Hand-over note after the visit to the integrator

They are fitting out one customer's test laboratory, where jars, bottles and tools made for people have to be handled. They need a five-finger robot hand on a one-arm body. An operator leads it from a distance, watching through a camera. They expect to take 50 a year.

What it must do:
- Hold 1.5 kg in a full grasp, in any pose of the arm, for any length of time.
- Pick up parts of up to 0.4 kg between thumb and fingertips for a few seconds.
- Reach at least 600 mm from the shoulder to the middle of the grasp, and move the hand at 1 m/s at full reach.
- Close the fingers within 1 s, each finger on its own.
- Stay within 110 mm across the palm and four fingers, because the hand goes into the customer's racks. The thumb may stand out.
- Weigh 7.5 kg at most, so that one person can lift it into place.

The site:
- It stands on a pedestal 900 mm high. The top is 130 mm square, with four M8 threads on a 90 mm square. The hand must also reach below that top.
- The integrator's stereo depth camera goes on it: 90 x 25 x 25 mm, with two M3 holes 45 mm apart that take 3 mm of screw. Its centre must be at least 500 mm above the pedestal.
- The supply is 24 V DC. The motors' ratings may add up to 420 W. Control is over RS485.
- The site's stop circuit must bring everything to a standstill before power is cut. If power fails, the loaded arm may sink at 25 degrees a second at most.
- The room is dry and reaches 30 °C.
- Their fitters want to change a joint drive on site with hand tools.

We are a small robot workshop. No moulds or dies are made for this number, and our smallest reamer is 2 mm.

The designer's answer:

**What holding at full reach asks**

I set the upper arm at 304 mm, the forearm at 252 and the grasp centre 150 beyond the wrist: 706 mm in all. The payload alone then asks 1.5 x 9.81 x 0.706 = 10.4 N m of the shoulder. The arm adds about as much: a hand of 0.82 kg at 0.68 m, forearm and wrist of 0.66 kg at 0.48 m, and upper arm of 1.22 kg at 0.15 m. The shoulder must therefore hold about 20.8 N m without a break. The same sum gives 10.1 N m at the elbow and 3.3 at the wrist, where it also counts that the grasp centre lies 35 mm in front of the hand's middle. These holds size the arm's drives, because the moves are short.

**Standing beside the pedestal**

A shoulder above the column's own axis would drop the hanging arm onto the pedestal. I carry the shoulder 165 mm to the side, which is 100 mm outside the pedestal's edge. It stands 533 mm up, so the straight arm reaches 310 mm below the base. The column turns about the vertical. Two shoulder axes cross at one point, then come arm roll, elbow, forearm roll and wrist: seven axes.

**Seven drives to hold without rest**

The shoulder has two choices. Two drives of the waist's size would do, but each weighs about 0.5 kg more, and 1 kg takes the robot to its mass limit. More reduction behind a 60 W motor costs no mass. At 85:1 the motor turns 1,700 rpm when the joint does 120 degrees a second. The output is then 22 N m x 2.09 rad/s = 46 W, which the motor can give at an efficiency near 0.8.

A planetary train needs at least two stages for 85:1. One cycloidal stage does it with two discs, each 5 mm thick. All seven drives follow this pattern in four sizes, rated at 25, 22, 10.5 and 3.5 N m. Each has a frameless motor, a hollow eccentric shaft, a ring of needle rollers and a four-point output bearing. Housings are 7075 aluminium, shafts 42CrMo4 and discs wear steel of 450 HB.

Six hardened pins take the discs' torque and run on into the next link, so torque doesn't rest on screw friction. At the waist's 75 N m stall each 6 mm pin carries 75 / (6 x 0.022) = 570 N. It stands 4 mm in the nylon, of which 3.1 mm bear after the chamfers: 570 / (6 x 3.1) = 31 MPa.

**Nylon shells, aluminium where it bends**

The links are awkward shapes: bells round drives, slim tubes and cable exits. Milled from solid they would be mostly chips, so they are sintered PA12. Nylon alone is too soft for the column. Its wall of 42/38 mm has a bending stiffness of about 86 N m², and a bonded aluminium tube of 34 x 1 adds 990. Both column halves and the upper arm get such a tube. The column's tubes have no windows, since they carry the waist's torque.

Round the shoulder there is no straight run for a tube. There a milled truss joins the two drives, and a milled angle hangs the arm-roll drive from the lift drive. Both are 7075, partly under printed covers.

**Two motors behind every knuckle**

A 20 mm motor in a finger link, with 1.9 mm walls, makes the link 23.8 mm thick, where the middle joint has 18.5. Tendons from the forearm would have to pass the wrist's axis, where a 40 mm drive sits. So the motors stand on edge in the palm, 23.1 and 44.2 mm behind the knuckle, and drive by toothed belts. Fingers 21.5 mm wide stand at a pitch of 23.

The motors' 14:1 gears and belts from 13 to 18 teeth give 19.4:1. One motor bends the knuckle. The other turns a free double pulley on the knuckle's axle, from which a third belt reaches the middle joint. The controller cancels the coupling. At the stall torque of 0.47 N m a motor's belt pulls 0.47 / 0.0086 = 55 N, of 60 allowed for 3 mm of width. The link's belt is 4 mm wide and pulls 70 of 80.

A third motor for each fingertip would need more pulleys on the knuckle's axle, which is full, so a crossed steel link bends the tip by about two thirds of the middle joint. With three motors for the thumb, eleven motors move fifteen joints. The thumb swings from -10 to 80 degrees about an axis along the palm, which brings it opposite the fingers. NBR pads line the grip.

**Making fifty a year**

Printed links need no moulds. Their bearing seats and pin holes are reamed after sintering, the pin holes 0.05 over the pin, through a jig. The screws that pass through nylon into a drive stand in headed aluminium sleeves, which take the preload. The rollers of two drive sizes are 1.5 and 1 mm thick, below our smallest reamer, so their seats are drilled small and sized with a second drill. Flat parts are cut by laser, but the discs' lobes are milled; axles and the motors' pulleys are turned, the other pulleys milled.

Motors, bearings, belts, magnets, fan, cameras and connectors are bought.

**Leads, heat and stopping**

One lead with 24 V and RS485 runs from drive to drive. It passes each joint in an open loop, held by split grommets. Stop pins end the travel of the five joints that could wind up their leads, 5 degrees past the range.

The wrist drive is only 40 mm across and may hold 3.3 N m without rest, so it wears a finned sleeve. A 25 mm fan blows through the hand. Thermistors lower the current as motors warm.

Holding brakes would lengthen every drive. Instead, three transistors on each arm board short the windings unless the controller holds them off. On a stop all 18 motors brake, and the contactor opens half a second later.

**Building it and getting back in**

Each finger is built on its milled carrier with motors, board and belts, then screwed to a beam in the palm. The arm goes together from the base outward. Every drive comes out once its screws and plugs are undone. A long key reaches the screws of waist and arm roll through access holes: the waist's with the column off its plate, the arm roll's with the elbow drive out.

**Check against the note**

- 1.5 kg in any pose: not shown yet. On estimated masses the arm needs 20.8 of 22 N m at the shoulder, 10.1 of 10.5 at the elbow and 3.3 of 3.5 at the wrist, which is too close for a guess. The links must be weighed and the sums redone. The grasp has no sum yet: each finger joint's load in the worst pose must be set against its continuous 0.19 N m. Then the grasp itself and the heat of a long hold are to be tested.
- Pinch of 0.4 kg: to be tested. At a friction of 0.5 the thumb presses with 3.9 N, 70 mm from its base joint. That is 0.27 N m, above the continuous 0.19 and below the stall 0.47.
- Reach: met, 706 mm.
- Speed: met, 120 degrees a second x 0.706 m = 1.5 m/s.
- Closing: met on paper, and to be tested. At 180 degrees a second a joint's own 110 degrees would take 0.6 s. But the middle joint's motor must also follow the knuckle, 90 + 110 = 200 degrees in all, and would need 1.1 s. The finger motors' speed limit is therefore 240 degrees a second at the joint's pulley, at which the 200 degrees take 0.83 s and leave 0.17 s for starting and stopping. The motors then turn 780 rpm, and at 0.19 N m give 0.8 of their 5 W. Each finger does move on its own.
- Width: met, 98 mm.
- Mass: met on paper. The target mass is 5.7 kg, but adding up the links gives about 6.5, to be weighed.
- Pedestal: met. The plate measures 112 mm across, with its bolts on the 90 mm square, and the hand reaches below the top.
- Camera: met, its centre is at 605 mm, and its two M3x8 screws, 45 mm apart, pass 5 mm of mast and enter it by 3.
- Supply and control: met. 75 + 2 x 60 + 2 x 50 + 2 x 35 + 11 x 5 = 420 W at 24 V, over RS485.
- Stop and power failure: to be tested. I estimate 20 degrees a second with the payload.
- 30 °C: to be tested on a long hold. Before that I must work out the motors' heat at the holding torques, since a thermistor that lowers the current can let the load sink.
- Drive change with hand tools: met, though inner drives need their neighbours off first, and the joint must be zeroed afterwards.
- No moulds or dies, no reamer under 2 mm: met.

Weak spots I accept: the payload bends the arm by several millimetres in each link, which the encoders don't see, and gear play adds about 3 mm at the hand. The operator corrects both by eye. The wrist's motor turns 75 x 71 = 5,325 rpm at top speed, so I expect the bearings of the two smallest drives to wear soonest. The hand is not sealed.

Two I don't accept yet. The holding margins are about 5%; if weighing uses them up, that drive needs more reduction. At stall the waist's eccentric bearings are right at their static rating of 2.25 kN, so its current limit must come down or the bearings must grow.

A third I don't accept: the fingers let go without power, so a stop or a power failure can drop a jar on someone. Before release the site needs a guard that keeps everyone out of the arm's reach while it works, which the operator at a distance won't miss. The jar can still break. This need is missed so far: the model has no guard. I have to work out with the integrator where it stands, since the fingertips reach 1.01 m from the column's axis and a held part further, how the racks are filled, and how its door stays locked until the hand is empty.

design.py (build123d, millimetres) builds the pieces and their assembly, and ends with product, the parts list, where each made piece names the folder of its shop programs. Its other words: bodies: what moves as one, the first standing still; joins: how the copies of a body hold; joints: a tree, each at 0 in the pose drawn; loops: pins that close a linkage; couples: gears, screws, belts and cables; cables: drawn only; order: each copy with the way it comes from, and how far; show: about six seconds of the product at work; stands: false if it is held, hung or bolted down; mounted: what a wall, door or bench holds; yearly: how many are made in a year; spec: the ratings, loads, sizes and flows of such a product; drives: what moves each axis; tools: tool points with their payload; tolerances: datums, sizes and fits that matter, by piece. Part 1 of 5:

FILE: design.py
import math
from bisect import bisect
from collections import defaultdict
from dataclasses import dataclass
from functools import cache, partial
from itertools import accumulate

from build123d import *


# ---------------------------------------------------------------- Sizes: skeleton and pose

WAIST_Z, SHOULDER_Z, SHOULDER_X = 230, 533, -165
UPPER_ARM, FOREARM, FOREARM_OFFSET = 304, 252, 10

# Axes: angle as drawn, and range, counted from the hanging, straight arm
ARM_AXES = {"waist": (0, -90, 90), "shoulder swing": (5, -150, 150), "shoulder lift": (19.5, -10, 120), "arm roll": (-2.5, -120, 120),
            "elbow": (80.5, 0, 130), "forearm roll": (21.5, -150, 150), "wrist": (-25.5, -60, 60)}
STOPPED = ("waist", "shoulder swing", "arm roll", "elbow", "forearm roll")  # a stop pin keeps these from winding up their cables; the other two meet a link

# Fingers: knuckle along and across the hand, then the knuckle's and the middle joint's angle as drawn
FINGERS = {"index": (187, 36, 25, 35), "middle": (188, 13, 12, 5), "ring": (183, -10, 9, 7), "little": (174, -33, 1, 21)}
KNUCKLE_Y, KNUCKLE_RANGE, MIDDLE_RANGE, END_RANGE = 4.5, (0, 90), (0, 110), (0, 76)
THUMB_X, THUMB_Y, THUMB_Z = 125, 35.5, 27  # base joint along the hand, and the swing axis
THUMB_AXES = {"thumb swing": (12, -10, 80), "thumb base": (-44, -65, 5), "thumb end": (32, 0, 90)}


# ---------------------------------------------------------------- Sizes: fasteners and fits

PITCH = {1.6: 0.35, 2: 0.4, 2.5: 0.45, 3: 0.5, 4: 0.7, 5: 0.8}
CLEAR = {1.6: 1.8, 2: 2.4, 2.5: 2.9, 3: 3.4, 4: 4.5, 5: 5.5, 8: 9}
HEAD = {1.6: 3, 2: 3.8, 2.5: 4.5, 3: 5.5, 4: 7, 5: 8.5}  # ISO 4762
COUNTERBORE = {1.6: 3.3, 2: 4.3, 2.5: 5, 3: 6, 4: 8, 5: 10}
KEY = {1.6: 1.5, 2: 1.5, 2.5: 2, 3: 2.5, 4: 3, 5: 4}
PRESS, SLIP, BOND = 0.02, 0.04, 0.06  # on the diameter: interference, play of a spigot, bond line
NYLON_PRESS, RING_PRESS, RING_SLIDE = 0.06, 0.006, 0.01  # interference of metal in a printed piece; of a ball bearing's ring (k5, M6); play under a ring that slides (g5)
LEAD_IN, RING_EDGE = 0.3, 0.15  # chamfers of seats, and of the bearings' rings
SNAP_RINGS = {8: (7.6, 0.8, 1.5), 25: (24.3, 1.2, 1.5), 40: (38.8, 1.5, 2.3), 45: (43.8, 1.5, 2.3), 55: (53.8, 1.5, 2.3)}  # DIN 471 on the 8, series SW on the others: groove, thickness, section
SNAP_PLAY, SHIM = 0.1, 0.2  # a groove is this much wider than its ring; the shim between ring and bearing is picked from 0.1 to 0.4, to leave no end play
LIMITERS, LIMITER_HEAD = {2.5: (2.8, 3.8, 5.6), 3: (3.4, 4.6, 8), 4: (4.5, 6, 10), 5: (5.5, 7.5, 12)}, 0.8  # sleeves under the screws in printed links: bore, outside, head; the head's thickness
LOW_HEAD = 0.5  # of the screws that lie under a belt
TAPPER, TAPPER_PILOT = 2.2, 1.7  # thread-forming screws in the printed pieces

# Ball bearings: bore, outside, width
BEARINGS = {"MR74": (4, 7, 2), "MR106": (6, 10, 3), "688": (8, 16, 5), "61700": (10, 15, 3), "6700": (10, 15, 4), "6800": (10, 19, 5), "6801": (12, 21, 5), "6802": (15, 24, 5),
            "6803": (17, 26, 5), "6902": (15, 28, 7),  # 61700: the open 6700
            "X25": (25, 32, 4), "X40": (40, 50, 6), "X45": (45, 58, 7), "X55": (55, 68, 7)}  # X: thin four-point contact
RADIAL_PLAY = {"MR74": "MC5, 13 to 20 um"}  # more than the usual class, since both rings are pressed


# ---------------------------------------------------------------- Sizes: the four cycloidal drives

@dataclass(frozen=True)
class Drive:
    """A drive stands on its rear face at z = 0, and its output face is at z = length. Its sockets look along +y."""
    name: str
    d: float
    length: float
    watts: int
    torque: tuple  # continuous, from motor and ratio, and stall, to which the driver limits the current, N m
    speed: int  # degrees a second
    rim_screw: tuple  # thread, circle, length at the front, length at the rear
    output_screw: tuple  # thread, circle
    rear_screw: tuple  # thread, circle, angle from the x axis
    bearings: tuple  # output, shaft, eccentric
    rollers: tuple  # count, diameter, circle
    throw: float
    pins: tuple  # output pins, which go on through the flange into the link: diameter, length, circle
    dowel: tuple  # four on the rear screws' circle hand the case's torque to the link: diameter, length, angle from the x axis
    stop_pin: tuple  # diameter, length
    motor: tuple  # stator outside, rotor outside, rotor bore, length
    motor_grams: tuple  # stator, rotor
    rod: tuple  # encoder rod: diameter, and the shaft's bore round it
    pole_ring: tuple  # the rotor's encoder ring: bore, outside
    proud: float  # output face above the bearing ring
    lip: float
    collar: float
    wall: float
    end_wall: float
    board_z: float
    board: tuple  # diameter, thickness, flat for the sockets, screw circle, window
    heel: tuple = (0.5, 0.5)  # chamfer of the rear cap: across, along
    seat_lead: float = LEAD_IN  # chamfer of the rollers' seats; it leaves a land between them

    output_bearing = property(lambda s: BEARINGS[s.bearings[0]])
    shaft_bearing = property(lambda s: BEARINGS[s.bearings[1]])
    cam_bearing = property(lambda s: BEARINGS[s.bearings[2]])
    ratio = property(lambda s: s.rollers[0] - 1)
    front_z = property(lambda s: s.length - s.proud)
    bearing_z = property(lambda s: s.front_z - s.lip - s.output_bearing[2])
    flange_z = property(lambda s: s.bearing_z - s.collar)
    disc_z = property(lambda s: (s.flange_z - DISC_GAP - DISC_SPACE - 2 * s.cam_bearing[2], s.flange_z - DISC_GAP - s.cam_bearing[2]))
    gear_z = property(lambda s: s.disc_z[0] - DISC_GAP)
    boss_z = property(lambda s: s.gear_z - s.shaft_bearing[2] - 1)
    stator_z = property(lambda s: s.gear_z - s.wall - 0.5 - s.motor[3])
    stack_z = property(lambda s: (s.stator_z + s.motor[3] / 5, s.stator_z + 4 * s.motor[3] / 5))  # the laminations
    stator_lip = property(lambda s: s.motor[0] - 1.2)  # bore of the shoulder that they stop on
    web_z = property(lambda s: s.flange_z + s.shaft_bearing[2] + END_PLAY + 1)  # underside of the flange's middle
    joint_z = property(lambda s: s.board_z + 2)
    magnet_z = property(lambda s: s.board_z + CHIP_GAP)
    shaft_z = property(lambda s: s.magnet_z + MAGNET_HIGH + 0.4)
    rotor_z = property(lambda s: s.shaft_z + MAGNET_HIGH)
    gear_bore = property(lambda s: round(s.rollers[2] + 4 * s.throw - s.rollers[1] + 0.3, 1))
    socket = property(lambda s: BUS_SOCKET if s.d > 50 else MINI_SOCKET)
    root_d = property(lambda s: s.rollers[2] - s.rollers[1] - 2 * s.throw)  # of a disc's lobes
    window_d = property(lambda s: math.floor((s.root_d - s.cam_bearing[1]) / 2 - 3) if s.d > 50 else 0)  # lightens the discs
    light_d = property(lambda s: s.rim_screw[0] + 2 if s.d > 50 else 0)  # lightens the case's rim
    well = property(lambda s: (7, s.pins[2] - s.pins[0] - 3, s.web_z + 3) if s.d > 50 else None)  # lightens the flange: inside, outside, floor
    sunk = property(lambda s: s.rim_screw[0] + 0.2 if s.d > 50 else 0)  # depth of the rim screws' counterbores


DISC_GAP, DISC_SPACE, DISC_PLAY, ROLLER_PLAY, MARK = 0.5, 1, 0.03, 0.01, (1.5, 1)  # the mark on a disc: diameter, depth
SPIGOT, END_PLAY, NIP = 1, 0.1, 0.25  # the shaft's play along its axis; the gap that lets the screws clamp an output bearing that is up to 0.15 narrow (ISO 492)
ROTOR_PRESS, DOWEL_PLAY = 0.012, 0.05  # the rotor on its shaft; a dowel in a link's reamed hole
MILL_POSITION, JIG_POSITION = 0.02, 0.05  # diameter of the zone for a pin hole's axis within its pattern: reamed on the mill in one set-up, or through the ground bushes of a jig
STOP_ANGLE, STOP_SPARE, STOP_PLAY = 90, 5, 0.3  # where the stop pin stands; degrees from a range's end to its stop; play round the pin
KEYWAY = (2, 0.8)  # in a stator's stack, at +y, for the set screw that clocks it: wide, deep
CHIP_GAP, MAGNET_HIGH, OUTPUT_MAGNET, ROD_END = 1.8, 2, (2, 4), 2  # the output's magnet: bore, outside; the rod's end in the flange
OUTPUT_HOLES, REAR_HOLES, BOARD_SCREW, CAP_FLOOR = 6, 4, 2, 2
BUS_SOCKET, MINI_SOCKET, DIGIT_SOCKET, MOTOR_SOCKET = (14.4, 9, 5.4, 26), (8.6, 5.5, 3.6, 6), (6, 4.2, 2.9, 1.2), (5, 3.6, 1.5, 1.6)  # wide, deep, high, and the plug's grip
LONG_GRIP = {BUS_SOCKET: 32, MINI_SOCKET: 28}  # in the wide bells; a plug that goes in through a link's window stands out of it, where fingers hold it
LONG_PLUGS = ("waist left", "waist right", "shoulder swing left", "shoulder swing right", "forearm roll left", "wrist left", "wrist right")
SIDE_OUTLETS = {"arm roll left": 1, "arm roll right": -1}  # these plugs' cables leave at a right angle, toward the drive's rear (1) or front
LEAD_ANGLES, SLEEVE = (240, 270, 300), (1, 2.4, 2)  # a stator's three pins, and the sleeves on the board that they plug into: bore, outside, height

# At stall an eccentric's bearing takes 2.25, 1.31, 1.04 and 0.36 kN, from large to mini; their static ratings are 2.25, 1.57, 1.25 and 0.43 kN
LARGE = Drive("Large", 83, 77, 75, (25, 75), 90, (3, 75.5, 30, 16), (4, 47), (4, 50, 55), ("X55", "6801", "6902"), (50, 2.5, 63), 0.5, (6, 35, 44), (6, 16, 25), (4, 10), (68, 42, 10, 22), (205, 65),
              (3, 6), (15, 22), proud=5, lip=1.5, collar=2, wall=3, end_wall=6.5, board_z=15, board=(50, 1.6, 19, 43, 32), heel=(4, 5))
MEDIUM = Drive("Medium", 73, 64.5, 60, (22, 35), 120, (3, 65.5, 25, 16), (4, 35), (4, 46, 45), ("X45", "6800", "6803"), (86, 1.5, 54), 0.23, (5, 28, 36), (5, 12, 72), (4, 10), (58, 36, 8, 18), (115, 40),
               (3, 5), LARGE.pole_ring, proud=1.5, lip=1.5, collar=2, wall=2.5, end_wall=6.5, board_z=15, board=LARGE.board, seat_lead=0.1)
SMALL = Drive("Small", 65, 56.5, 50, (10.5, 25), 210, (2.5, 58.5, 25, 16), (3, 31), (3, 54, 58), ("X40", "6700", "6802"), (56, 2, 47), 0.32, (4, 26, 32), (4, 10, 20), (4, 10), (53, 32, 8, 15), (72, 25),
              (3, 5), LARGE.pole_ring, proud=1.5, lip=1.5, collar=2, wall=2, end_wall=5, board_z=13, board=LARGE.board, seat_lead=0.2)
MINI = Drive("Mini", 40, 41, 35, (3.5, 5), 450, (1.6, 36, 18, 12), (2.5, 18), (2.5, 24, 45), ("X25", "MR106", "61700"), (72, 1, 30), 0.14, (2.5, 18, 20), (2.5, 8, 76), (2.5, 8), (32, 18, 5, 11), (20, 7),
             (2.5, 3.2), (10, 16), proud=2, lip=1, collar=1, wall=1.8, end_wall=4, board_z=9, board=(29, 1, 11, 24, 20), heel=(1, 1), seat_lead=0.05)


# ---------------------------------------------------------------- Sizes: column and arm

SEAM, POCKET = 0.6, 0.6  # gap between two links; play round a drive, on the diameter
BASE_EAR, BASE_THICK, BASE_BOLTS = 22, 6, 90  # a ring under the foot, with an ear of this width for each bolt
FOOT_D, FOOT_THICK, FOOT_CIRCLE, FOOT_SCREW, FOOT_DOWEL = 84, 7, 70, 5, (5, 12)
COLUMN_D, COLUMN_BORE, BELL_D, BELL_WALL = 42, 38, 88, 2.2
LINER, LINER_WALL, LINER_BOND = 34, 1, 0.2  # the aluminium tubes that stiffen column and upper arm, bonded at both ends; those that take the waist's torque have no windows
LINERS = {"Lower liner": (6, 30, 143, 189), "Upper liner": (268, 316, 435, 484), "Arm liner": (-269, -236, -72, -27)}  # heights of its ends, and between them of the free length
DRIVER = 4.6  # access holes for a long straight hex key, through the foot, the column's head and the elbow's barrel
LOWER_FLARE, UPPER_FLARE = (170, 193), (286, 264)  # heights at the tube and at the bell
WAIST_DRIVE_Z, SWING_DRIVE_X, SHOULDER_SEAM_X, COVER_END_X = 190, -31, -76, -105.5
LIFT_FACE_Y = 50  # the lift drive lies behind the shoulder
PLATE, PLATE_GRIP, PLATE_SCREW = 5, 4, 10  # where a milled link lies on a drive: its thickness, that under the screws' heads, and their length
TRUSS_HALF, TRUSS_WALL, TRUSS_CORNER, TRUSS_TAPER = 18, 2, 3.5, 22  # from the swing drive to the lift drive; its ends taper into the plates over the last
TRUSS_INNER, TRUSS_OUTER = [(56, 26), (56, 54), (41, 86), (41, 115.5)], [(68.5, 41), (78, 66), (67, 104), (44, 128)]  # the nodes of its two chords
TRUSS_PADS, TRUSS_BORES, TRUSS_TONGUE = (28, 44, 22.5, 26.5), (24, 30), (23, 26, 35, 1)  # two widths and two half heights; at the swing and the lift drive; the stop: its ramp, its end, its rise
COVER_WALL, COVER_PLAY, SWING_COVER_SCREWS, ROLL_COVER_SCREWS = 1.5, 0.4, [(-10, -24), (10, -24)], [(-19.5, 21), (19.5, 21)]  # the last two in their drives' sections
VENT, MINI_VENT = (26, 8), (13, 4)  # open the drives' cases to the air, on the far side
COOLER, FINS = (41.8, 52, 11.5), (5, 0.8, 4)  # the sleeve on the wrist drive: diameter of its wall and its fins, and where it starts; the fins' count, thickness and gap
FINE_SEAM, WAIST_SEAM_Z, ROLL_LID_Z, BARREL_SEAM = (0.5, 0.4), 219, 35.5, 20  # the fine lines round bell, roll cover and forearm: width and depth; the last from the forearm's end
ROLL_FACE_Z, ROLL_TOP_Z, ROLL_SEAM_Z, ROLL_D = 30, 39, 19, 74
ROLL_HALF, ROLL_NOSE, ROLL_ROOM, ROLL_LOW = 24, 22, 86, -22.5  # the roll housing: half its width, its front, the diameter that it leaves the upper arm, its lower end
ROLL_WELL, ROLL_BORES = 38, (20, 22)  # for the roll screws' heads; at the roll and the lift drive
STOP_BLOCKS, STOP_THICK, STOP_TOOTH, STOP_FIT = {"waist": (29.5, 40.5, 60, 3), "elbow": (22, 32, 50, 2), "forearm roll": (15.5, 24, 50, 1)}, 3, 4, 0.1  # in printed links: radii, angle, notches
ARM_SIDE, ARM_BORE, ARM_WALL = 42, 37, 3
ELBOW_DRIVE_X, ELBOW_SEAM_X, ELBOW_FACE_X, ELBOW_D, ELBOW_CAP_D = -19, 26, 45, 71, 58
TWIST_FACE, TWIST_SEAM, TWIST_D = 43, 54, 66  # measured back from the wrist's axis
WRIST_DRIVE_Z, WRIST_TOP_Z, WRIST_SEAM_Z, WRIST_BOTTOM_Z, WRIST_D, WRIST_CAP_D = 18, 24, -9, -27, 62, 46
CAP_THICK, CAP_SCREW = 2, 2
CAMERA = (25, 25, 90)  # stereo depth camera, upright
CAMERA_X, CAMERA_Z, CAMERA_HOLES, HEAD_TOP_Z = -5, 605, 45, 537
MAST, CAMERA_GRIP, CAMERA_THREAD = (20, 9), 5, 4  # the post behind the camera
MAST_BOSS = (16, 2)  # on the front of its foot: diameter, height
SLOT = (28, 6)  # the windows in the links' bells
SEAM_MARK = (8, 1.2, 190)  # on the shoulder's seam: long, wide, turn from the back
COLLAR_SLOT, MOAT_SLOTS = (13, 3, 225), (30, 150, 210, 270, 330)  # in the flank of the wrist's collar: long, wide, angle; angles of the slots round the wrist cap
BUS_CABLE, DATA_CABLE, DIGIT_CABLE = 5, 3, 1.2
LARGE_GROMMET, SMALL_GROMMET, HAND_GROMMET = (18, 10, 13, 5), (14, 10, 7, 3), (11, 6, 7, 3)  # the hole, which a lead's plug passes, and the slit
GROMMET_WALL, GROMMET_LIP, GROMMET_Y, EYE_Y = 3, 1.5, 20.3, 29.5  # from the link's axis: a seat's face, and the middle of an eye on the column's back
GROOVE = (34, 6)  # a screw's groove in the column: straight, and running out
SOCKET_PITCH, SOCKET_LONG, SOCKET_GRIP, SOCKET_Y = {16: 1.5, 12: 1, 8: 0.5}, 12, 3, 54  # panel sockets: their fine threads, the length before the panel, the wall there and its face
BASE_SOCKETS = ((56, 16), (77, 12), (95, 12))  # height, thread; supply and bus, hand's data, camera
POD_WIDE, POD_Z, POD_PANEL = 26, (43, 125), 4.5  # holds them on the column's back, open below

# Rows: height, from and to in x, from and to in y, fullness
HEAD_ROWS = [(300, -21, 21, -21, 21, 2), (380, -21, 21, -21, 21, 2), (450, -21, 21, -21, 21, 2), (470, -25, 21, -21, 21, 2), (484, -36, 21, -23, 23, 2.1),
             (496, -53, 20, -25, 25, 2.2), (512, -58, 16, -26, 26, 2.4), (526, -58, 10, -25, 25, 2.6), (HEAD_TOP_Z, -58, 5, -21, 21, 2.8)]
UPPER_ARM_ROWS = [(-300, -20, 23, -24, 24, 3), (-270, -20, 23, -22, 22, 3), (-235, -21, 21, -21, 21, 3), (-150, -21, 21, -21, 21, 3), (-85, -21, 21, -21, 21, 3),
                  (-64, -23, 23, -23, 23, 2.8), (-48, -29, 29, -29, 29, 2.4), (-29, -35, 35, -35, 35, 2)]
FOREARM_ROWS = [(-170, -21, 41, -31, 31, 2), (-152, -17, 39, -29, 29, 2.1), (-124, -7, 38, -27, 27, 2.4), (-92, 3, 40, -27, 27, 2.8), (-62, 14, 42, -30, 30, 3.2),
                (-38, 26.5, 43, -33, 33, 3.5), (-8, 27, 43, -34, 34, 3.5)]


# ---------------------------------------------------------------- Sizes: hand

MIDDLE_LINK = 28
LINK_WALL, LINK_GAP, LINK_LIP = 1.9, 0.4, 5.5  # the lip: a link's back ends this far before its joint
STOP_GAP = 0.45  # a joint meets its stop 3 degrees past straight, and its motor's count starts there


@dataclass(frozen=True)
class Digit:
    """x runs along a link, y is the way it bends, z its axis."""
    faces: tuple  # the two side faces
    radii: tuple  # of the first link, at its two joints
    edge: float
    base_range: tuple
    bend_range: tuple
    tip: tuple  # radius at the joint, radius and centre of the end, edge
    screw: float  # length of the two screws that close the first link

    screw_z = property(lambda s: LINK_JOINT_Z + LINK_SCREW_BITE - s.screw)


FINGER = Digit((-10.75, 10.75), (10, 9.25), 2, KNUCKLE_RANGE, MIDDLE_RANGE, (8.5, 6, (21, -1.5), 4), 13)
THUMB = Digit((-16, 12), (11, 11), 3, THUMB_AXES["thumb base"][1:], THUMB_AXES["thumb end"][1:], (10.5, 8.5, (39, -1), 5), 22)
MIDDLE_RADII = (9, 8.75)

# Levels along a finger's axes
FORK, SEAT, RECESS, RECESS_D = 6.65, 7.45, 9.45, 9  # inside of a cheek, floor of its bearing, floor of its recess
TONGUE, CARRIER_WALL, BOARD_Z = (-6.35, -3), (-0.4, 1.3), -12.8
SMALL_WHEEL, IDLER_WHEEL, JOINT_WHEEL = (-2.7, 1.6), (1.6, 5.1), (5.4, 8.9)
COUPLER_Z, EAR_TOP = 5.45, 5.2
AXLE_D, AXLE_SCREW, AXLE_COLLAR = 4, 2.5, 5  # the last is also the outside of the boss and the spacer that the bearings' inner rings stop on
LINK_SCREWS, LINK_JOINT_Z, LINK_SCREW_BITE = [(22.5, 2.4), (29.5, 2.4)], 2, 6

# GT2 belts of 3 mm pitch may pull 20 N for each mm of width. At stall the motors' pull 55 N of their 60, and the link's 70 N of its 80; six teeth of a pinion are in mesh
BELT_PITCH, BELT_WIDE, LINK_BELT_WIDE, BELT_BACK, BELT_CORD, TOOTH_R, TOOTH_DEEP = 3, 3, 4, 1.26, 0.381, 0.9, 1.14
MOTOR_TEETH, JOINT_TEETH, MIDDLE_TEETH = 13, 18, 14
BELT_TEETH, LINK_SLACK = {"Short belt": 31, "Long belt": 45, "Link belt": 44}, 1.4  # what the tensioner takes up of a link's belt of the nominal length


def belt_centres(name, teeth, other):
    free = (BELT_TEETH[name] - (teeth + other) / 2) * BELT_PITCH / 4
    return round(free + math.sqrt(free ** 2 - ((teeth - other) * BELT_PITCH / math.pi) ** 2 / 8), 1)


FIRST_LINK = belt_centres("Link belt", MIDDLE_TEETH, MIDDLE_TEETH) - LINK_SLACK / 2
MOTOR_X = tuple(-belt_centres(name, JOINT_TEETH, MOTOR_TEETH) for name in ("Short belt", "Long belt"))
MOTOR_D, MOTOR_LONG, MOTOR_GEAR, MOTOR_SHAFT, MOTOR_FLAT, MOTOR_HOLES, MOTOR_RATIO = 20, 10.5, 4.5, 3, 1.25, 16, 14
MOTOR_DISH, FINGER_MAGNET, MAGNET_PROUD = (10, 2), (4, 1), 0.5  # the recess in a bell's end, and the magnet that an aluminium holder keeps from its steel: diameter and height
HUB_D, HUB_LONG, PINION_LONG, PINION_D, PINION_FLANGE, SET_SCREW, SHAFT_PLAY = 9, 3.4, 7.2, 12.8, 0.3, 2, 0.01
BELT_Z = (IDLER_WHEEL[0] + PINION_FLANGE + BELT_WIDE / 2 + 0.1, JOINT_WHEEL[1] - PINION_FLANGE - BELT_WIDE / 2 - 0.1)  # middles of the short and the long belt
SQUARE, SQUARE_R, SQUARE_PRESS, SQUARE_BOND = 10.5, 3.2, 0.04, 0.1  # drives a joint pulley
FLATS, FLATS_D, FLATS_Z = 6.4, 10, -5.2  # the middle pulley's hub
CARRIER_END, CARRIER_NOSE, CARRIER_HALF, POST = -58, -7.9, 10.5, (4.6, 4.3)
TONGUE_R, POST_THREAD, PALM_SCREW, MOTOR_PILOT, MOTOR_SCREW_HOLE, MOTOR_SLIDE = 6, 4.5, 2, 6.8, 1.9, 0.8  # a motor slides in its slots to tension its belt
SHOULDER_SCREW, SHOULDER_PLAY, SHOULDER_SEAT = (2.5, 5, 3), 0.01, 1.3  # locates a finger in the palm: the shoulder's diameter and length, the thread's length; depth of its seat in the carrier
RIB, TONGUE_ROOT = (0.9, 5.2), MOTOR_X[0] + MOTOR_D / 2 + 0.45  # a rib on each edge of the wall: width, top
POST_X, POST_Y = (-34.1, -55.7), CARRIER_HALF - POST[1] / 2
BOARD_POSTS, SHORT_POST, PALM_SCREW_Z = ((POST_X[0], -POST_Y), (POST_X[1], POST_Y)), (POST_X[1], -POST_Y), -4
TENSIONER_AT, TENSIONER_D, TENSIONER_NOSE, TENSIONER_Z, TENSIONER_SLOT = (15, -4.6), 7.2, 4, (-8.4, -3, 1.8), 1  # half a turn takes up 0.6 to 2.2 of the link's belt
BELT_ROOM = 0.3  # behind a belt's back
FINGER_BOARD = (-59, -19.6, 20.6, 0.8)  # from and to along the finger, width, thickness
FINGER_SOCKET_Y, MOTOR_SOCKET_X, MOTOR_SOCKET_Y = -5.5, (-30.5, -36.8), 8.6  # the motors' sockets open at the board's free edge
COUPLER_PINS, COUPLER_PIN, COUPLER_PLAY = ((4.7, 130), (6.4, -141)), 2.6, 0.2  # pins: radius and angle on the first link and on the tip
COUPLER_WIDE, COUPLER_THICK, COUPLER_EYE, COUPLER_KNEE = 3, 1, 4.2, (4.5, 2.2)
PADS, PAD_THICK, PAD_SUNK = {"Grip pad": (14, 12), "Link pad": (18, 12), "Thumb pad": (26, 12)}, 1, 0.5
THUMB_TIP_SCREW, PIVOT_SCREW, SIDE_SCREW_SUNK = (32, -2), (53, 42), 1.2  # the bright screws in the sides of the thumb's tip and pivot: x, y
BACK_SCREW_X, BACK_SCREW_Z, BACK_SCREW = (10, 32), -8.5, 4.5  # those in the back of the thumb's link, and their length
PALM_PAD = [(112, -12), (124, -42), (157, -42), (168, -10), (172, 42), (137, 42), (112, 26)]  # x, z

# The palm: x along the fingers, y out of the palm, z toward the thumb. Rows: x, back, little finger's side, thumb's side
PALM_ROWS = [(52, -31, -47, 47), (80, -29, -50, 48), (120, -23, -50, 48), (160, -16, -50, 48), (178, -13, -50, 48)]
PALM_FACE, PALM_WALL, PALM_FLOOR, PALM_EDGES = 17.5, 1.8, KNUCKLE_Y + CARRIER_HALF + 0.5, (4, 9)
COVER_SEAM_Y, HEEL_SEAM_X, KNUCKLE_ROOM = -6.5, 74, 11
BRIDGE_X, BRIDGE_Y, BRIDGE_GRIP, BRIDGE_FOOT = (123, 160), (-13, KNUCKLE_Y - CARRIER_HALF), 4, (115, -33)  # the beam that carries the fingers; its foot under the little finger: x, z
HEEL_SCREWS = [(y, z) for y in (-1, 9.5) for z in (-43, 41)]  # y, z
CUP_WEB, CUP_SEAM = (87, -14.5), 1  # the wrist cup's thick wall on the neck's side: half angle, z of its top; the seam over its rim, in which it may flex
COVER_SCREWS = [(60, -25), (60, 41), (117.8, 13), (117.8, -10)]  # x, z
MAIN_BOARD, MAIN_BOARD_AT, MAIN_BOARD_HOLES = (33, 84, 1.2), (98, -11.8, -1), [(x, y) for x in (-13, 13) for y in (-34, 34)]
MAIN_SOCKETS = {"index": (16.5, 25.5, -90), "middle": (16.5, 2.5, -90), "ring": (16.5, -20, -90), "little": (16.5, -27.5, -90), "thumb": (4.5, 36, 0), "swing": (-4.5, 36, 0),
                "Hand camera": (-16.5, -25, 90), "Depth sensor": (-16.5, -17, 90), "fan": (-16.5, -9, 90), "data": (5, 26.5, 90), "bus": (5, 17, 90)}  # on the main board: x, y, turn
PROCESSOR, PROCESSOR_AT = (22, 30), (0, -14)
BUS_INLET, DATA_INLET = (-20.5, 19), (-22, 35.5)  # y, z in the back cover's rear
DATA_FACE, DATA_THREAD, DATA_PLUG = 46, 8, 22  # x of the data socket's collar, its size, and its plug's length
FAN_HOLE, FAN_SCREW = 2.8, (2, 10)  # the holes of a stock 25 mm fan; the screws through them: thread, length
FAN, FAN_AT, FAN_GRIP, GRILLE = (25, 7, 23.4, 20), (67.5, -27, -7.5), 1.6, (5, 3.2, 4.6)  # side, thickness, bore, screws' square; its intake in the back cover; the slots' count, width and pitch
SWING_PLATE, SWING_PLATE_SCREWS, SWING_WALL = (34, 23.6, 2), [(14, 8), (-14, -8)], (3, 20)  # takes the swing motor's screws; the heel's wall behind it: thickness, window
THUMB_SLOT, THUMB_SLOT_AT = (22, 4.5), (109, 39.5)  # for the thumb's cable; x, z
WINDOW, WINDOW_THICK, WINDOW_AT = (26, 15), 1, (96, -26)  # x, z
ROOT_BACK, ROOT_WALL, ROOT_HALF = -65, 3, 12.5
PIVOT_X, PIVOT_SIDE, SWING_SHAFT, SWING_BELT_ANGLE, PIVOT_BEARING = (38, 59.5), 27, 8, 13, "688"
COVER_BUMP, COVER_BUMP_AT = (28, 28, 35), (68, 29)  # over the data socket: long, wide, its top behind the palm's middle; x, z
SWING_STOP, SWING_TENSION = (10, 12.4, 3, 15), 0.5  # the root's tab: its radii, length and half angle; the swing motor's way in its slots


# ---------------------------------------------------------------- Helpers for modelling

LOW = (Align.CENTER, Align.CENTER, Align.MIN)
FLIP = Rot(180, 0, 0)
X, Y, Z = Vector(1, 0, 0), Vector(0, 1, 0), Vector(0, 0, 1)


def polar(radius, angle):
    return radius * math.cos(math.radians(angle)), radius * math.sin(math.radians(angle))


def circle_of(diameter, count, start=0):
    """Evenly spaced points on a bolt circle."""
    return [polar(diameter / 2, start + 360 * k / count) for k in range(count)]


def mirrored(diameter, angle):
    """Four points on a circle, at that angle from the x axis."""
    return [polar(diameter / 2, a) for a in (angle, 180 - angle, 180 + angle, -angle)]


def turned(points, round_at=()):
    """A half section to revolve about Z, from (diameter, z) corners; round_at lists (corner's index, radius)."""
    with BuildSketch(Plane.XZ) as half:
        Polygon(*[(d / 2, z) for d, z in points], align=None)
        for k, radius in round_at:
            fillet(half.vertices().sort_by_distance((points[k][0] / 2, points[k][1], 0))[0], radius)
    return half.sketch


def rounds(points, d, z0, z1, mode=Mode.SUBTRACT, at=Location()):
    """Round holes or posts along z of the frame at, from z0 to z1, in the part that is being built."""
    with Locations(*[at * Pos(x, y, min(z0, z1)) for x, y in points]):
        Cylinder(d / 2, abs(z1 - z0), align=LOW, mode=mode)


def block(xs, ys, zs, mode=Mode.ADD, at=Location()):
    """A box between the given limits, in the part that is being built."""
    with Locations(at * Pos(sum(xs) / 2, sum(ys) / 2, sum(zs) / 2)):
        Box(*(abs(b - a) for a, b in (xs, ys, zs)), mode=mode)


def ring(bore, outside, high):
    """A plain ring or disc that stands on z = 0."""
    with BuildPart() as part:
        Cylinder(outside / 2, high, align=LOW)
        if bore:
            Hole(bore / 2)
    return part.part


def section(x, y0, y1, z0, z1, n):
    """The outline across X at x. n: 2 is an ellipse, 3 full, 6 nearly square."""
    y, z, half, edges = (y0 + y1) / 2, (z0 + z1) / 2, (y1 - y0) / 2, []
    for high in (z1 - z, z0 - z):
        turns = [k * math.pi / 400 for k in range(401)]
        fine = [Vector(x, y + half * math.copysign(abs(math.cos(t)) ** (2 / n), math.cos(t)), z + high * (math.sin(t) ** (2 / n) if 0 < k < 400 else 0)) for k, t in enumerate(turns)]
        run = [0, *accumulate((b - a).length for a, b in zip(fine, fine[1:]))]
        spots = [(bisect(run, s := run[-1] * k / 12) - 1, s) for k in range(1, 12)]
        points = [fine[0], *(fine[i] + (fine[i + 1] - fine[i]) * ((s - run[i]) / (run[i + 1] - run[i])) for i, s in spots), fine[-1]]
        edges.append(Edge.make_spline(points, [Vector(0, 0, math.copysign(run[-1] / 12, side * high)) for side in (1, -1)], parameters=list(range(13)), scale=False))
    return Wire(edges)


def even(rows, count=20):
    """Rows at even steps, on curves that pass through the given ones and never overshoot them."""
    steps = [math.hypot(b[0] - a[0], max(abs(v - u) for u, v in zip(a[1:5], b[1:5]))) for a, b in zip(rows, rows[1:])]
    rates = [[(v - u) / h for u, v in zip(a, b)] for a, b, h in zip(rows, rows[1:], steps)]
    slopes = [rates[0], *([2 * p * q / (p + q) if p * q > 0 else 0 for p, q in zip(a, b)] for a, b in zip(rates, rates[1:])), rates[-1]]
    out = []
    for i in range(count):
        s, k = i * sum(steps) / (count - 1), 0
        while k < len(steps) - 1 and s > steps[k]:
            s, k = s - steps[k], k + 1
        t, h = s / steps[k], steps[k]
        out.append([(1 + 2 * t) * (1 - t) ** 2 * a + t * (1 - t) ** 2 * h * p + t * t * (3 - 2 * t) * b + t * t * (t - 1) * h * q for a, b, p, q in zip(rows[k], rows[k + 1], slopes[k], slopes[k + 1])])
    return out


def limb(rows, wall=0):
    """A smooth solid along Z through the rows; with a wall, the room inside it."""
    upright = Plane((0, 0, 0), x_dir=(0, 0, 1), z_dir=(0, 1, 0))
    return Solid.make_loft([upright * section(z, x0 + wall, x1 - wall, y0 + wall, y1 - wall, n) for z, x0, x1, y0, y1, n in even(rows)])


def frame(origin, x, z):
    return Location(Plane(origin, x_dir=x, z_dir=z))


ALONG = frame((0, 0, 0), Y, X)  # its x, y, z are y, z, x


def spun(at, points, round_at=(), mode=Mode.ADD):
    """Adds or cuts a body of revolution about the z axis of the frame at."""
    revolve(at * turned(points, round_at), Axis(at), mode=mode)


def lead_ins(points, d, z, way_in, at=Location(), size=LEAD_IN):
    """Chamfers the mouths, at z, of holes that run up (way_in 1) or down (-1) from there."""
    with Locations(*[at * Pos(x, y, z) * (FLIP if way_in < 0 else Location()) for x, y in points]):
        Cone(d / 2 + size, d / 2 - size, 2 * size, align=LOW, mode=Mode.SUBTRACT)


def tangents(r0, r1, centre):
    """Where the two outer tangents touch a circle round the origin and a second one; the side of +y comes first."""
    along, spread = math.degrees(math.atan2(centre[1], centre[0])), math.degrees(math.acos((r0 - r1) / math.hypot(*centre)))
    return [(Vector(polar(r0, a)), Vector(centre) + Vector(polar(r1, a))) for a in (along + spread, along - spread)]


def oval(r0, r1, centre):
    """The outline round two circles."""
    (a, b), (d, c), along = *tangents(r0, r1, centre), Vector(centre).normalized()
    with BuildSketch() as outline:
        with BuildLine():
            Line(a, b)
            ThreePointArc(b, Vector(centre) + along * r1, c)
            Line(c, d)
            ThreePointArc(d, along * -r0, a)
        make_face()
    return outline.sketch


def swept(r, first, last, x=0, far=70):
    """The room that a link of half thickness r needs as it turns about (x, 0) from one direction to another."""
    ends = [Vector(polar(r, first - 90)), Vector(polar(r, last + 90))]
    fan = [ends[0] + Vector(polar(far, first)), Vector(polar(1.5 * far, (first + last) / 2)), ends[1] + Vector(polar(far, last))]
    with BuildSketch() as room:
        with BuildLine():
            Polyline(ends[0], *fan, ends[1])
            ThreePointArc(ends[1], polar(r, (first + last) / 2 + 180), ends[0])
        make_face()
    return Pos(x, 0) * room.sketch


def layer(sketch, z0, z1, mode=Mode.ADD, at=Location()):
    """Extrudes a sketch from z0 to z1 of the frame at."""
    extrude(at * Pos(0, 0, z0) * sketch, z1 - z0, dir=Axis(at).direction, mode=mode)


def rounded_box(wide, high, corner):
    with BuildSketch() as outline:
        RectangleRounded(wide, high, corner)
    return outline.sketch


def hexagon(across):
    with BuildSketch() as outline:
        RegularPolygon(across / 2, 6, major_radius=False)
    return outline.sketch


def sector(inner, outer, first, last):
    """A piece of a ring, from one angle to another."""
    with BuildSketch() as outline:
        with BuildLine():
            for radius in (inner, outer):
                ThreePointArc(*(polar(radius, angle) for angle in (first, (first + last) / 2, last)))
            for angle in (first, last):
                Line(polar(inner, angle), polar(outer, angle))
        make_face()
    return outline.sketch


def slot(long, wide):
    with BuildSketch() as outline:
        SlotOverall(long, wide)
    return outline.sketch


# ---------------------------------------------------------------- Standard parts

def shank(d, length, top=0):
    return [(d, top), (d, 0.12 * d - length), (0.76 * d, -length), (0, -length)]


def hex_socket(across, top, deep):
    layer(hexagon(across), top - deep, top, Mode.SUBTRACT)


def make_cap_screw(d, length):
    with BuildPart() as part:
        revolve(turned([(0, d), (0.9 * HEAD[d], d), (HEAD[d], 0.9 * d), (HEAD[d], 0), *shank(d, length)]), Axis.Z)
        hex_socket(KEY[d], d, 0.55 * d)
    return part.part


def make_button_screw(d, length):
    head, high = 1.9 * d, 0.55 * d
    with BuildPart() as part:
        revolve(turned([(0, high), (0.42 * head, high), (0.8 * head, 0.62 * high), (head, 0.15 * high), (head, 0), *shank(d, length)], [(2, 0.8 * d)]), Axis.Z)
        hex_socket(0.6 * d, high, 0.6 * high)
    return part.part


def make_low_screw(d, length):
    with BuildPart() as part:
        revolve(turned([(0, LOW_HEAD), (2 * d - 0.5, LOW_HEAD), (2 * d - 0.2, LOW_HEAD - 0.15), (2 * d - 0.2, 0), *shank(d, length)]), Axis.Z)
        hex_socket(0.55 * d, LOW_HEAD, 0.6 * d)
    return part.part


def make_countersunk_screw(d, length):
    with BuildPart() as part:
        revolve(turned([(0, 0), (2.24 * d, 0), *shank(d, length, -0.62 * d)]), Axis.Z)
        hex_socket(0.65 * d, 0, 0.44 * d)
    return part.part


def make_set_screw(d, length):
    with BuildPart() as part:
        revolve(turned([(0, 0), *shank(d, length)]), Axis.Z)
        hex_socket(0.45 * d, 0, 0.39 * length)
    return part.part


def make_shoulder_screw():
    d, shoulder, thread = SHOULDER_SCREW
    with BuildPart() as part:
        revolve(turned([(0, 2), (3.6, 2), (4, 1.8), (4, 0), (d - SHOULDER_PLAY, 0), (d - SHOULDER_PLAY, -shoulder), *shank(PALM_SCREW, shoulder + thread, -shoulder)]), Axis.Z)
        hex_socket(KEY[PALM_SCREW], 2, 1.1)
    return part.part


def make_thin_nut(d):
    with BuildPart() as part:
        layer(hexagon(2 * d), 0, d / 2)
        Hole(d / 2)
    return part.part


def make_insert(d, length):
    with BuildPart() as part:
        revolve(turned([(d, 0), (d + 1, 0), (d + 1, -length), (d, -length)]), Axis.Z)
    return part.part


def make_limiter(d, length):
    """A headed sleeve for a screw of that thread; its top is at z = 0."""
    bore, outside, head = LIMITERS[d]
    with BuildPart() as part:
        revolve(turned([(bore, 0), (head, 0), (head, -LIMITER_HEAD), (outside, -LIMITER_HEAD), (outside, LEAD_IN - length), (outside - LEAD_IN, -length), (bore, -length)]), Axis.Z)
    return part.part


def make_dowel(d, length):
    with BuildPart() as part:
        Cylinder(d / 2, length, align=LOW)
        chamfer(part.edges().filter_by(GeomType.CIRCLE), d / 10)
    return part.part


def race_diameters(size):
    """Outside of the inner ring and inside of the outer ring."""
    bore, outside, _ = size
    return bore + 0.32 * (outside - bore), outside - 0.32 * (outside - bore)


def make_inner_ring(size):
    (inner, _), bore, wide, edge = race_diameters(size), size[0], size[2], RING_EDGE
    with BuildPart() as part:
        revolve(turned([(bore + 2 * edge, 0), (inner, 0), (inner, wide), (bore + 2 * edge, wide), (bore, wide - edge), (bore, edge)]), Axis.Z)
    return part.part


def make_outer_ring(size):
    """The outer ring with its balls and shields, which lie back from its faces."""
    (inner, outer), outside, wide, edge = race_diameters(size), size[1], size[2], RING_EDGE
    with BuildPart() as part:
        revolve(turned([(outside - 2 * edge, 0), (outside, edge), (outside, wide - edge), (outside - 2 * edge, wide), (outer, wide), (outer, wide - 0.3), (inner + 0.2, wide - 0.3),
                        (inner + 0.2, 0.3), (outer, 0.3), (outer, 0)]), Axis.Z)
    return part.part

def make_tapping_screw(d, length):
    with BuildPart() as part:
        revolve(turned([(0, 0.83 * d), (1.27 * d, 0.83 * d), (1.9 * d, 0.48 * d), (1.9 * d, 0), (d, 0), (d, 0.8 * d - length), (0.18 * d, -length), (0, -length)]), Axis.Z)
        for turn in (0, 90):
            block((-0.5 * d, 0.5 * d), (-0.1 * d, 0.1 * d), (0.39 * d, d), Mode.SUBTRACT, Rot(0, 0, turn))
    return part.part


def snap_groove(shaft, face, way_out=1):
    """The groove behind a bearing's face and its shim, as corners of a half section; the ring bears on its outer flank."""
    groove, thick, _ = SNAP_RINGS[round(shaft)]
    near, far = face + way_out * (SHIM - SNAP_PLAY), face + way_out * (SHIM + thick)
    return [(shaft, near), (groove, near), (groove, far), (shaft, far)]


def make_snap_ring(shaft):
    """The smallest has two eyes for the pliers."""
    groove, thick, wide = SNAP_RINGS[shaft]
    with BuildPart() as part:
        rounds([(0, 0)], groove + 2 * wide, 0, thick, Mode.ADD)
        if shaft == SWING_SHAFT:
            eyes = [(shaft / 2 + 1.6, side * 2.2) for side in (-1, 1)]
            rounds(eyes, 2.6, 0, thick, Mode.ADD)
            rounds(eyes, 1.2, 0, thick)
        rounds([(0, 0)], groove + PRESS, 0, thick)
        block((0, shaft), (-0.8, 0.8), (0, thick), Mode.SUBTRACT)
    return part.part


# ---------------------------------------------------------------- Pieces of a drive, most in the drive's own frame

def front_holes(s):
    return circle_of(s.rim_screw[1], OUTPUT_HOLES)


def cap_holes(s):
    return circle_of(s.rim_screw[1], REAR_HOLES, 45)


def rear_holes(s):
    return mirrored(*s.rear_screw[1:])


def dowel_holes(s):
    return mirrored(s.rear_screw[1], s.dowel[2])


def stop_hole(s):
    return [polar(s.rim_screw[1] / 2, STOP_ANGLE)]


def light_holes(s, screws):
    """Every 15 degrees round the rim, between the screws."""
    return [p for p in circle_of(s.rim_screw[1], 24) if s.light_d and all(math.dist(p, q) > 1 for q in screws)]


def output_holes(s):
    return circle_of(s.output_screw[1], OUTPUT_HOLES, 30)


def pin_holes(s):
    return circle_of(s.pins[2], OUTPUT_HOLES)


def disc_windows(s):
    return circle_of(round((s.root_d + s.cam_bearing[1]) / 2), OUTPUT_HOLES, 30)


def disc_mark(s):
    return [polar(s.root_d / 2 - 2, 15)]


def board_holes(s):
    return circle_of(s.board[3], 2)


def rim_depths(s):
    """Depth of the housing's tapped holes at the front and at the rear: the screws' reach and two pitches."""
    d, _, front, rear = s.rim_screw
    return front - (s.front_z - s.sunk - s.gear_z + SPIGOT) + 2 * PITCH[d], rear - (s.joint_z - cap_seat(s)) + 2 * PITCH[d]


def cap_seat(s):
    """Where the heads of the cap's screws bear."""
    return s.joint_z - s.rim_screw[3] + 2 * s.rim_screw[0] + (s is MINI)


def housing_section(s):
    seat, wide, bore, face = s.shaft_bearing[1] - RING_PRESS, s.shaft_bearing[2], s.motor[0] + BOND, s.gear_z - SPIGOT
    pilot, lip = s.output_bearing[1] - SLIP, race_diameters(s.shaft_bearing)[1]
    return [(bore + 2 * LEAD_IN, s.joint_z), (s.d, s.joint_z), (s.d, face), (pilot, face), (pilot, s.gear_z - LEAD_IN), (pilot - 2 * LEAD_IN, s.gear_z),
            (seat + 2 * LEAD_IN, s.gear_z), (seat, s.gear_z - LEAD_IN), (seat, s.gear_z - wide), (lip, s.gear_z - wide), (lip, s.boss_z),
            (s.stator_lip, s.boss_z), (s.stator_lip, s.stack_z[1]), (bore, s.stack_z[1]), (bore, s.joint_z + LEAD_IN)]


def housing_waist(s):
    """Between its tapped holes a long housing is turned thin: diameter, from, to."""
    front, rear = rim_depths(s)
    low, high = math.ceil(s.joint_z + rear + 1.3), math.floor(s.gear_z - SPIGOT - front - 1.3)
    return (s.motor[0] + 5, low, high) if high - low > 2 * KEYWAY[0] else None


def key_frame(s):
    """The floor of the stator's keyway, with z outward."""
    return frame((0, s.motor[0] / 2 - KEYWAY[1], sum(s.stack_z) / 2), X, Y)


def make_housing(s):
    """Holds the stator against a shoulder, and the shaft's bearing in a boss of its wall."""
    with BuildPart() as part:
        revolve(turned(housing_section(s)), Axis.Z)
        with BuildSketch(Plane.XY.offset(s.boss_z)):
            Circle(s.stator_lip / 2)
            Circle(s.shaft_bearing[1] / 2 + s.wall, mode=Mode.SUBTRACT)
        extrude(amount=s.gear_z - s.wall - s.boss_z, mode=Mode.SUBTRACT)
        if housing_waist(s):
            thin, low, high = housing_waist(s)
            spun(Location(), [(thin, low), (s.d, low), (s.d, high), (thin, high)], mode=Mode.SUBTRACT)
        front, rear = rim_depths(s)
        rounds(front_holes(s), s.rim_screw[0], s.gear_z - SPIGOT - front, s.gear_z - SPIGOT)
        rounds(cap_holes(s), s.rim_screw[0], s.joint_z, s.joint_z + rear)
        rounds([(0, 0)], KEYWAY[0], 0, s.d, at=key_frame(s))
        if s.light_d:
            rounds(light_holes(s, front_holes(s)), s.light_d, s.gear_z - SPIGOT - front, s.gear_z - SPIGOT)
            rounds(light_holes(s, cap_holes(s)), s.light_d, s.joint_z, s.joint_z + rear)
    return part.part


def cap_section(s):
    pilot, top = s.motor[0], s.joint_z + SPIGOT
    return [(0, 0), (s.d - 2 * s.heel[0], 0), (s.d, s.heel[1]), (s.d, s.joint_z), (pilot, s.joint_z), (pilot, top - LEAD_IN), (pilot - 2 * LEAD_IN, top), (0, top)]


def cap_well(s):
    """Diameter of the thin middle of the cap's floor."""
    return min(s.rear_screw[1] - 2.4 * s.rear_screw[0], s.board[3] - 5)


def cap_room(s, posts):
    """The cap's pocket, open to the socket window and scalloped between the screws; below the board two posts stand in it."""
    wide = min(9, s.d / 6)
    radius = s.d / 2 - 1.8 - wide / 2
    half = 45 - math.degrees((wide + COUNTERBORE[s.rim_screw[0]] + 2.4) / 2 / radius)
    with BuildSketch() as room:
        Circle(s.motor[0] / 2 - 1.2)
        Rectangle(s.board[4], s.d, align=(Align.CENTER, Align.MIN))
        for middle in (0, 180, 270):
            SlotArc(Edge.make_three_point_arc(*(polar(radius, middle + k * half) for k in (-1, 0, 1))), wide)
        if posts:
            with Locations(*[Rot(0, 0, turn) * Pos(s.board[3] / 2 + s.d / 4, 0) for turn in (0, 180)]):
                SlotCenterToCenter(s.d / 2, 4.4, mode=Mode.SUBTRACT)
            fillet([v for v in room.vertices() if abs(v.Y) < 2.5 and abs(v.X) > radius], 1.6)
    return room.sketch


def make_rear_cap(s):
    """Carries the board, and takes the link's four screws and four dowels."""
    under = s.board_z - s.board[1]
    with BuildPart() as part:
        revolve(turned(cap_section(s)), Axis.Z)
        extrude(Pos(0, 0, s.end_wall) * cap_room(s, True), s.length, mode=Mode.SUBTRACT)
        extrude(Pos(0, 0, under) * cap_room(s, False), s.length, mode=Mode.SUBTRACT)
        rounds([(0, 0)], cap_well(s), CAP_FLOOR, s.end_wall)
        rounds(cap_holes(s), CLEAR[s.rim_screw[0]], 0, s.length)
        rounds(cap_holes(s), COUNTERBORE[s.rim_screw[0]], 0, cap_seat(s))
        rounds(rear_holes(s), s.rear_screw[0], 0, s.end_wall)
        rounds(dowel_holes(s), s.dowel[0] - PRESS, 0, s.end_wall)
        lead_ins(dowel_holes(s), s.dowel[0], 0, 1)
        rounds(board_holes(s), BOARD_SCREW, under - 4.5, under)
    return part.part


def roller_ring_section(s):
    pilot, low, high = s.output_bearing[1], s.gear_z - SPIGOT, s.bearing_z + SPIGOT
    return [(s.d, low), (s.d, high), (pilot + 2 * LEAD_IN, high), (pilot, high - LEAD_IN), (pilot, s.bearing_z), (s.gear_bore, s.bearing_z), (s.gear_bore, s.gear_z), (pilot, s.gear_z),
            (pilot, low + LEAD_IN), (pilot + 2 * LEAD_IN, low)]


def make_roller_ring(s):
    """The fixed ring of the gear: a half-round seat for each needle roller."""
    with BuildPart() as part:
        revolve(turned(roller_ring_section(s)), Axis.Z)
        rounds(circle_of(s.rollers[2], s.rollers[0]), s.rollers[1], s.gear_z, s.bearing_z)
        lead_ins(circle_of(s.rollers[2], s.rollers[0]), s.rollers[1], s.bearing_z, -1, size=s.seat_lead)
        rounds(front_holes(s), CLEAR[s.rim_screw[0]], 0, s.length)
        if s.light_d:
            rounds(light_holes(s, front_holes(s)), s.light_d, 0, s.length)
    return part.part


def make_rollers(s):
    """The needle rollers, drawn as one set: grease holds them in their seats until the discs are in, and the output bearing's fixed ring lies over their ends"""
    roller = make_dowel(s.rollers[1] - ROLLER_PLAY, s.bearing_z - s.gear_z - 0.2)  # its chamfered ends lead it into its seat, and the discs past it
    with BuildPart() as part:
        with Locations(*[(x, y, s.gear_z) for x, y in circle_of(s.rollers[2], s.rollers[0])]):
            add(roller)
    return part.part


def bearing_ring_section(s):
    seat, lip, low, top = s.output_bearing[1], round(race_diameters(s.output_bearing)[1], 1), s.bearing_z + SPIGOT + NIP, s.front_z - s.lip
    return [(s.d, low), (s.d, s.front_z - LEAD_IN), (s.d - 2 * LEAD_IN, s.front_z), (lip, s.front_z), (lip, top), (seat, top), (seat, low + LEAD_IN), (seat + 2 * LEAD_IN, low)]


def make_bearing_ring(s):
    """Clamps the output bearing's outer ring on the roller ring, and carries the joint's stop pin."""
    with BuildPart() as part:
        revolve(turned(bearing_ring_section(s)), Axis.Z)
        rounds(front_holes(s), CLEAR[s.rim_screw[0]], 0, s.length)
        rounds(stop_hole(s), s.stop_pin[0] - PRESS, 0, s.length)
        if s.sunk:
            rounds(front_holes(s), COUNTERBORE[s.rim_screw[0]], s.front_z - s.sunk, s.front_z)
    return part.part


def flange_section(s):
    journal, shoulder = s.output_bearing[0] + PRESS / 2, round(race_diameters(s.output_bearing)[0], 1) - 1
    seat, deep, relief = s.shaft_bearing[1] - RING_PRESS, s.flange_z + s.shaft_bearing[2] + END_PLAY, round(race_diameters(s.shaft_bearing)[1], 1)
    return [(shoulder, s.flange_z), (shoulder, s.bearing_z), (journal, s.bearing_z), *snap_groove(journal, s.front_z - s.lip), (journal, s.length - LEAD_IN), (journal - 2 * LEAD_IN, s.length),
            (ROD_END, s.length), (ROD_END, s.web_z), (relief, s.web_z), (relief, deep), (seat, deep), (seat, s.flange_z + LEAD_IN), (seat + 2 * LEAD_IN, s.flange_z)]


def make_output_flange(s):
    """Turns in the four-point bearing; six pins take the discs' turn and hand it to the link, which six screws hold on."""
    with BuildPart() as part:
        revolve(turned(flange_section(s)), Axis.Z)
        rounds(pin_holes(s), s.pins[0] - PRESS, 0, s.length)
        rounds(output_holes(s), s.output_screw[0], 0, s.length)
        if s.well:
            inner, outer, floor = s.well
            spun(Location(), [(inner, floor), (outer, floor), (outer, s.length), (inner, s.length)], mode=Mode.SUBTRACT)
    return part.part


def rod_section(s):
    magnet, end, neck = OUTPUT_MAGNET[0] - BOND, ROD_END + PRESS, s.magnet_z + MAGNET_HIGH
    return [(0, s.magnet_z), (magnet - LEAD_IN, s.magnet_z), (magnet, s.magnet_z + LEAD_IN), (magnet, neck), (s.rod[0], neck), (s.rod[0], s.web_z), (end, s.web_z),
            (end, s.length - 0.2 - LEAD_IN), (end - 2 * LEAD_IN, s.length - 0.2), (0, s.length - 0.2)]


def make_encoder_rod(s):
    """Pressed through the flange up to a shoulder, it runs back through the shaft; the output's magnet is bonded against its other shoulder. Its steel is not magnetic."""
    with BuildPart() as part:
        revolve(turned(rod_section(s)), Axis.Z)
    return part.part


def make_pole_ring(s):
    """A ring of 14 poles, like the rotor's, on a hub; its face is at z = 0. It lies round the output's magnet, and has no field on the axis."""
    (bore, outside), hub, seat, top = s.pole_ring, s.motor[2] + 3, s.shaft_z - s.magnet_z, s.rotor_z - s.magnet_z
    with BuildPart() as part:
        revolve(turned([(bore, 0), (outside, 0), (outside, seat + 0.5), (hub, seat + 0.5), (hub, top), (s.motor[2] + BOND, top), (s.motor[2] + BOND, seat), (bore, seat)]), Axis.Z)
    return part.part


def shaft_section(s):
    """The shaft before its eccentrics are cut. The front journal slides into the bearing in the flange: the load turns with the shaft, so that ring doesn't creep."""
    journal, seat, bore, blank = s.shaft_bearing[0] + RING_PRESS, s.motor[2] + ROTOR_PRESS, s.rod[1], s.cam_bearing[0] + 2 * s.throw + 0.6
    shoulder, sliding, rear, front = s.shaft_bearing[0] + 1, s.shaft_bearing[0] - RING_SLIDE, s.boss_z - 0.5, s.flange_z + s.shaft_bearing[2]
    return [(bore, s.shaft_z), (seat - 2 * LEAD_IN, s.shaft_z), (seat, s.shaft_z + LEAD_IN), (seat, rear), (journal - LEAD_IN, rear), (journal, rear + LEAD_IN), (journal, s.gear_z),
            (shoulder, s.gear_z), (shoulder, s.disc_z[0]), (blank, s.disc_z[0]), (blank, s.flange_z - DISC_GAP), (shoulder, s.flange_z - DISC_GAP), (shoulder, s.flange_z),
            (sliding, s.flange_z), (sliding, front - LEAD_IN), (sliding - 2 * LEAD_IN, front), (bore, front)]


def make_eccentric_shaft(s):
    """Hollow motor shaft with two eccentrics, half a turn apart."""
    with BuildPart() as part:
        revolve(turned(shaft_section(s)), Axis.Z)
        for z, side in zip(s.disc_z, (1, -1)):
            with Locations((side * s.throw, 0, z)):
                add(ring(s.cam_bearing[0] + RING_PRESS, s.d, s.cam_bearing[2]), mode=Mode.SUBTRACT)
    return part.part


def cycloid(s, lobe):
    """A point of the disc's outline, counted in lobes from a root: the rollers' path, less their radius."""
    count, roller, circle = s.rollers
    t = 2 * math.pi * lobe / s.ratio
    path = Vector(circle / 2 * math.cos(t) - s.throw * math.cos(count * t), circle / 2 * math.sin(t) - s.throw * math.sin(count * t))
    normal = Vector(circle / 2 * math.cos(t) - count * s.throw * math.cos(count * t), circle / 2 * math.sin(t) - count * s.throw * math.sin(count * t))
    return path - normal.normalized() * (roller / 2 + DISC_PLAY)


LOBE_ARCS = ((-0.08, 0, 0.08), (0.08, 0.17, 0.3), (0.3, 0.5, 0.7), (0.7, 0.83, 0.92))  # root, flank, tip, flank


def make_cycloid_disc(s):
    """The two discs go in with their marks opposite, which lines up their holes. Lobes and pins run in grease; the lobes are milled and not ground"""
    with BuildPart() as part:
        with BuildSketch():
            with BuildLine():
                add([Edge.make_three_point_arc(*(cycloid(s, k + f) for f in arc)) for k in range(s.ratio) for arc in LOBE_ARCS])
            make_face()
            Circle((s.cam_bearing[1] - RING_PRESS) / 2, mode=Mode.SUBTRACT)
            with Locations(*pin_holes(s)):
                Circle((s.pins[0] + 2 * s.throw + SLIP) / 2, mode=Mode.SUBTRACT)
        extrude(amount=s.cam_bearing[2], dir=(0, 0, 1))
        rounds(disc_mark(s), MARK[0], s.cam_bearing[2] - MARK[1], s.cam_bearing[2])
        if s.window_d:
            rounds(disc_windows(s), s.window_d, 0, s.cam_bearing[2])
    return part.part


def make_stator(s):
    """Laminated stack with its keyway, and the end turns of its twelve coils."""
    outside, bore, length = s.motor[0], s.motor[1] + 1, s.motor[3]
    with BuildPart() as part:
        with Locations((0, 0, length / 5)):
            add(ring(bore, outside, 3 * length / 5))
        with PolarLocations((outside + bore) / 4 - 0.2, 12):
            Box((outside - bore) / 2 - 2.5, bore / 4.2, length, align=LOW)
        block((-(KEYWAY[0] + SLIP) / 2, (KEYWAY[0] + SLIP) / 2), (outside / 2 - KEYWAY[1], outside), (0, length), Mode.SUBTRACT)
    return part.part


def make_rotor(s):
    """Magnet ring on a web and hub."""
    _, outside, bore, _ = s.motor
    low, high, web, hub = *s.stack_z, s.boss_z - 0.5, bore + 4
    rim = max(0.78 * outside, s.shaft_bearing[1] + 2 * s.wall + 1)
    with BuildPart() as part:
        revolve(turned([(bore, s.rotor_z), (hub, s.rotor_z), (hub, web - 2), (rim, web - 2), (rim, min(low, web - 2.5)), (outside, min(low, web - 2.5)), (outside, max(high, web + 0.5)),
                        (rim, max(high, web + 0.5)), (rim, web), (bore, web)]), Axis.Z)
    return part.part


def make_contact_sleeve():
    """Its funnel takes a pin that is 0.5 off."""
    bore, outside, high = SLEEVE
    with BuildPart() as part:
        revolve(turned([(bore, 0), (outside, 0), (outside, high), (bore + 1, high), (bore, high - SPIGOT)]), Axis.Z)
    return part.part


def make_drive_board(s):
    d, thick, flat, _, _ = s.board
    with BuildPart() as part:
        with BuildSketch():
            Circle(d / 2)
            with Locations((0, flat)):
                Rectangle(d, d, align=(Align.CENTER, Align.MIN), mode=Mode.SUBTRACT)
            with Locations(*board_holes(s)):
                Circle(1.1, mode=Mode.SUBTRACT)
        extrude(amount=thick)
    return part.part


# ---------------------------------------------------------------- Pieces of column and arm

# Where each drive stands in the link that holds its case
WAIST_DRIVE = Pos(0, 0, WAIST_DRIVE_Z)
SWING_DRIVE = frame((SWING_DRIVE_X, 0, SHOULDER_Z), (0, 0, 1), (-1, 0, 0))
LIFT_DRIVE = frame((0, LIFT_FACE_Y + MEDIUM.length, 0), (1, 0, 0), (0, -1, 0))
ROLL_DRIVE = Pos(0, 0, ROLL_FACE_Z - SMALL.length) * Rot(0, 0, 180)  # its plugs look forward, so that they stay clear of the roll housing through the whole roll
ELBOW_DRIVE = frame((ELBOW_DRIVE_X, 0, -UPPER_ARM), (0, 0, -1), (1, 0, 0))
TWIST_DRIVE = frame((FOREARM_OFFSET, 0, TWIST_FACE + MINI.length - FOREARM), (1, 0, 0), (0, 0, -1))
WRIST_DRIVE = frame((0, 0, WRIST_DRIVE_Z), (1, 0, 0), (0, 0, -1))

# Where it stands in the link that is screwed to its flange
SWING_FLANGE = Pos(-SHOULDER_X, 0, -SHOULDER_Z) * SWING_DRIVE
ELBOW_FLANGE = Pos(0, 0, UPPER_ARM) * ELBOW_DRIVE
TWIST_FLANGE = frame((-TWIST_FACE - MINI.length, 0, 0), (0, -1, 0), (1, 0, 0))
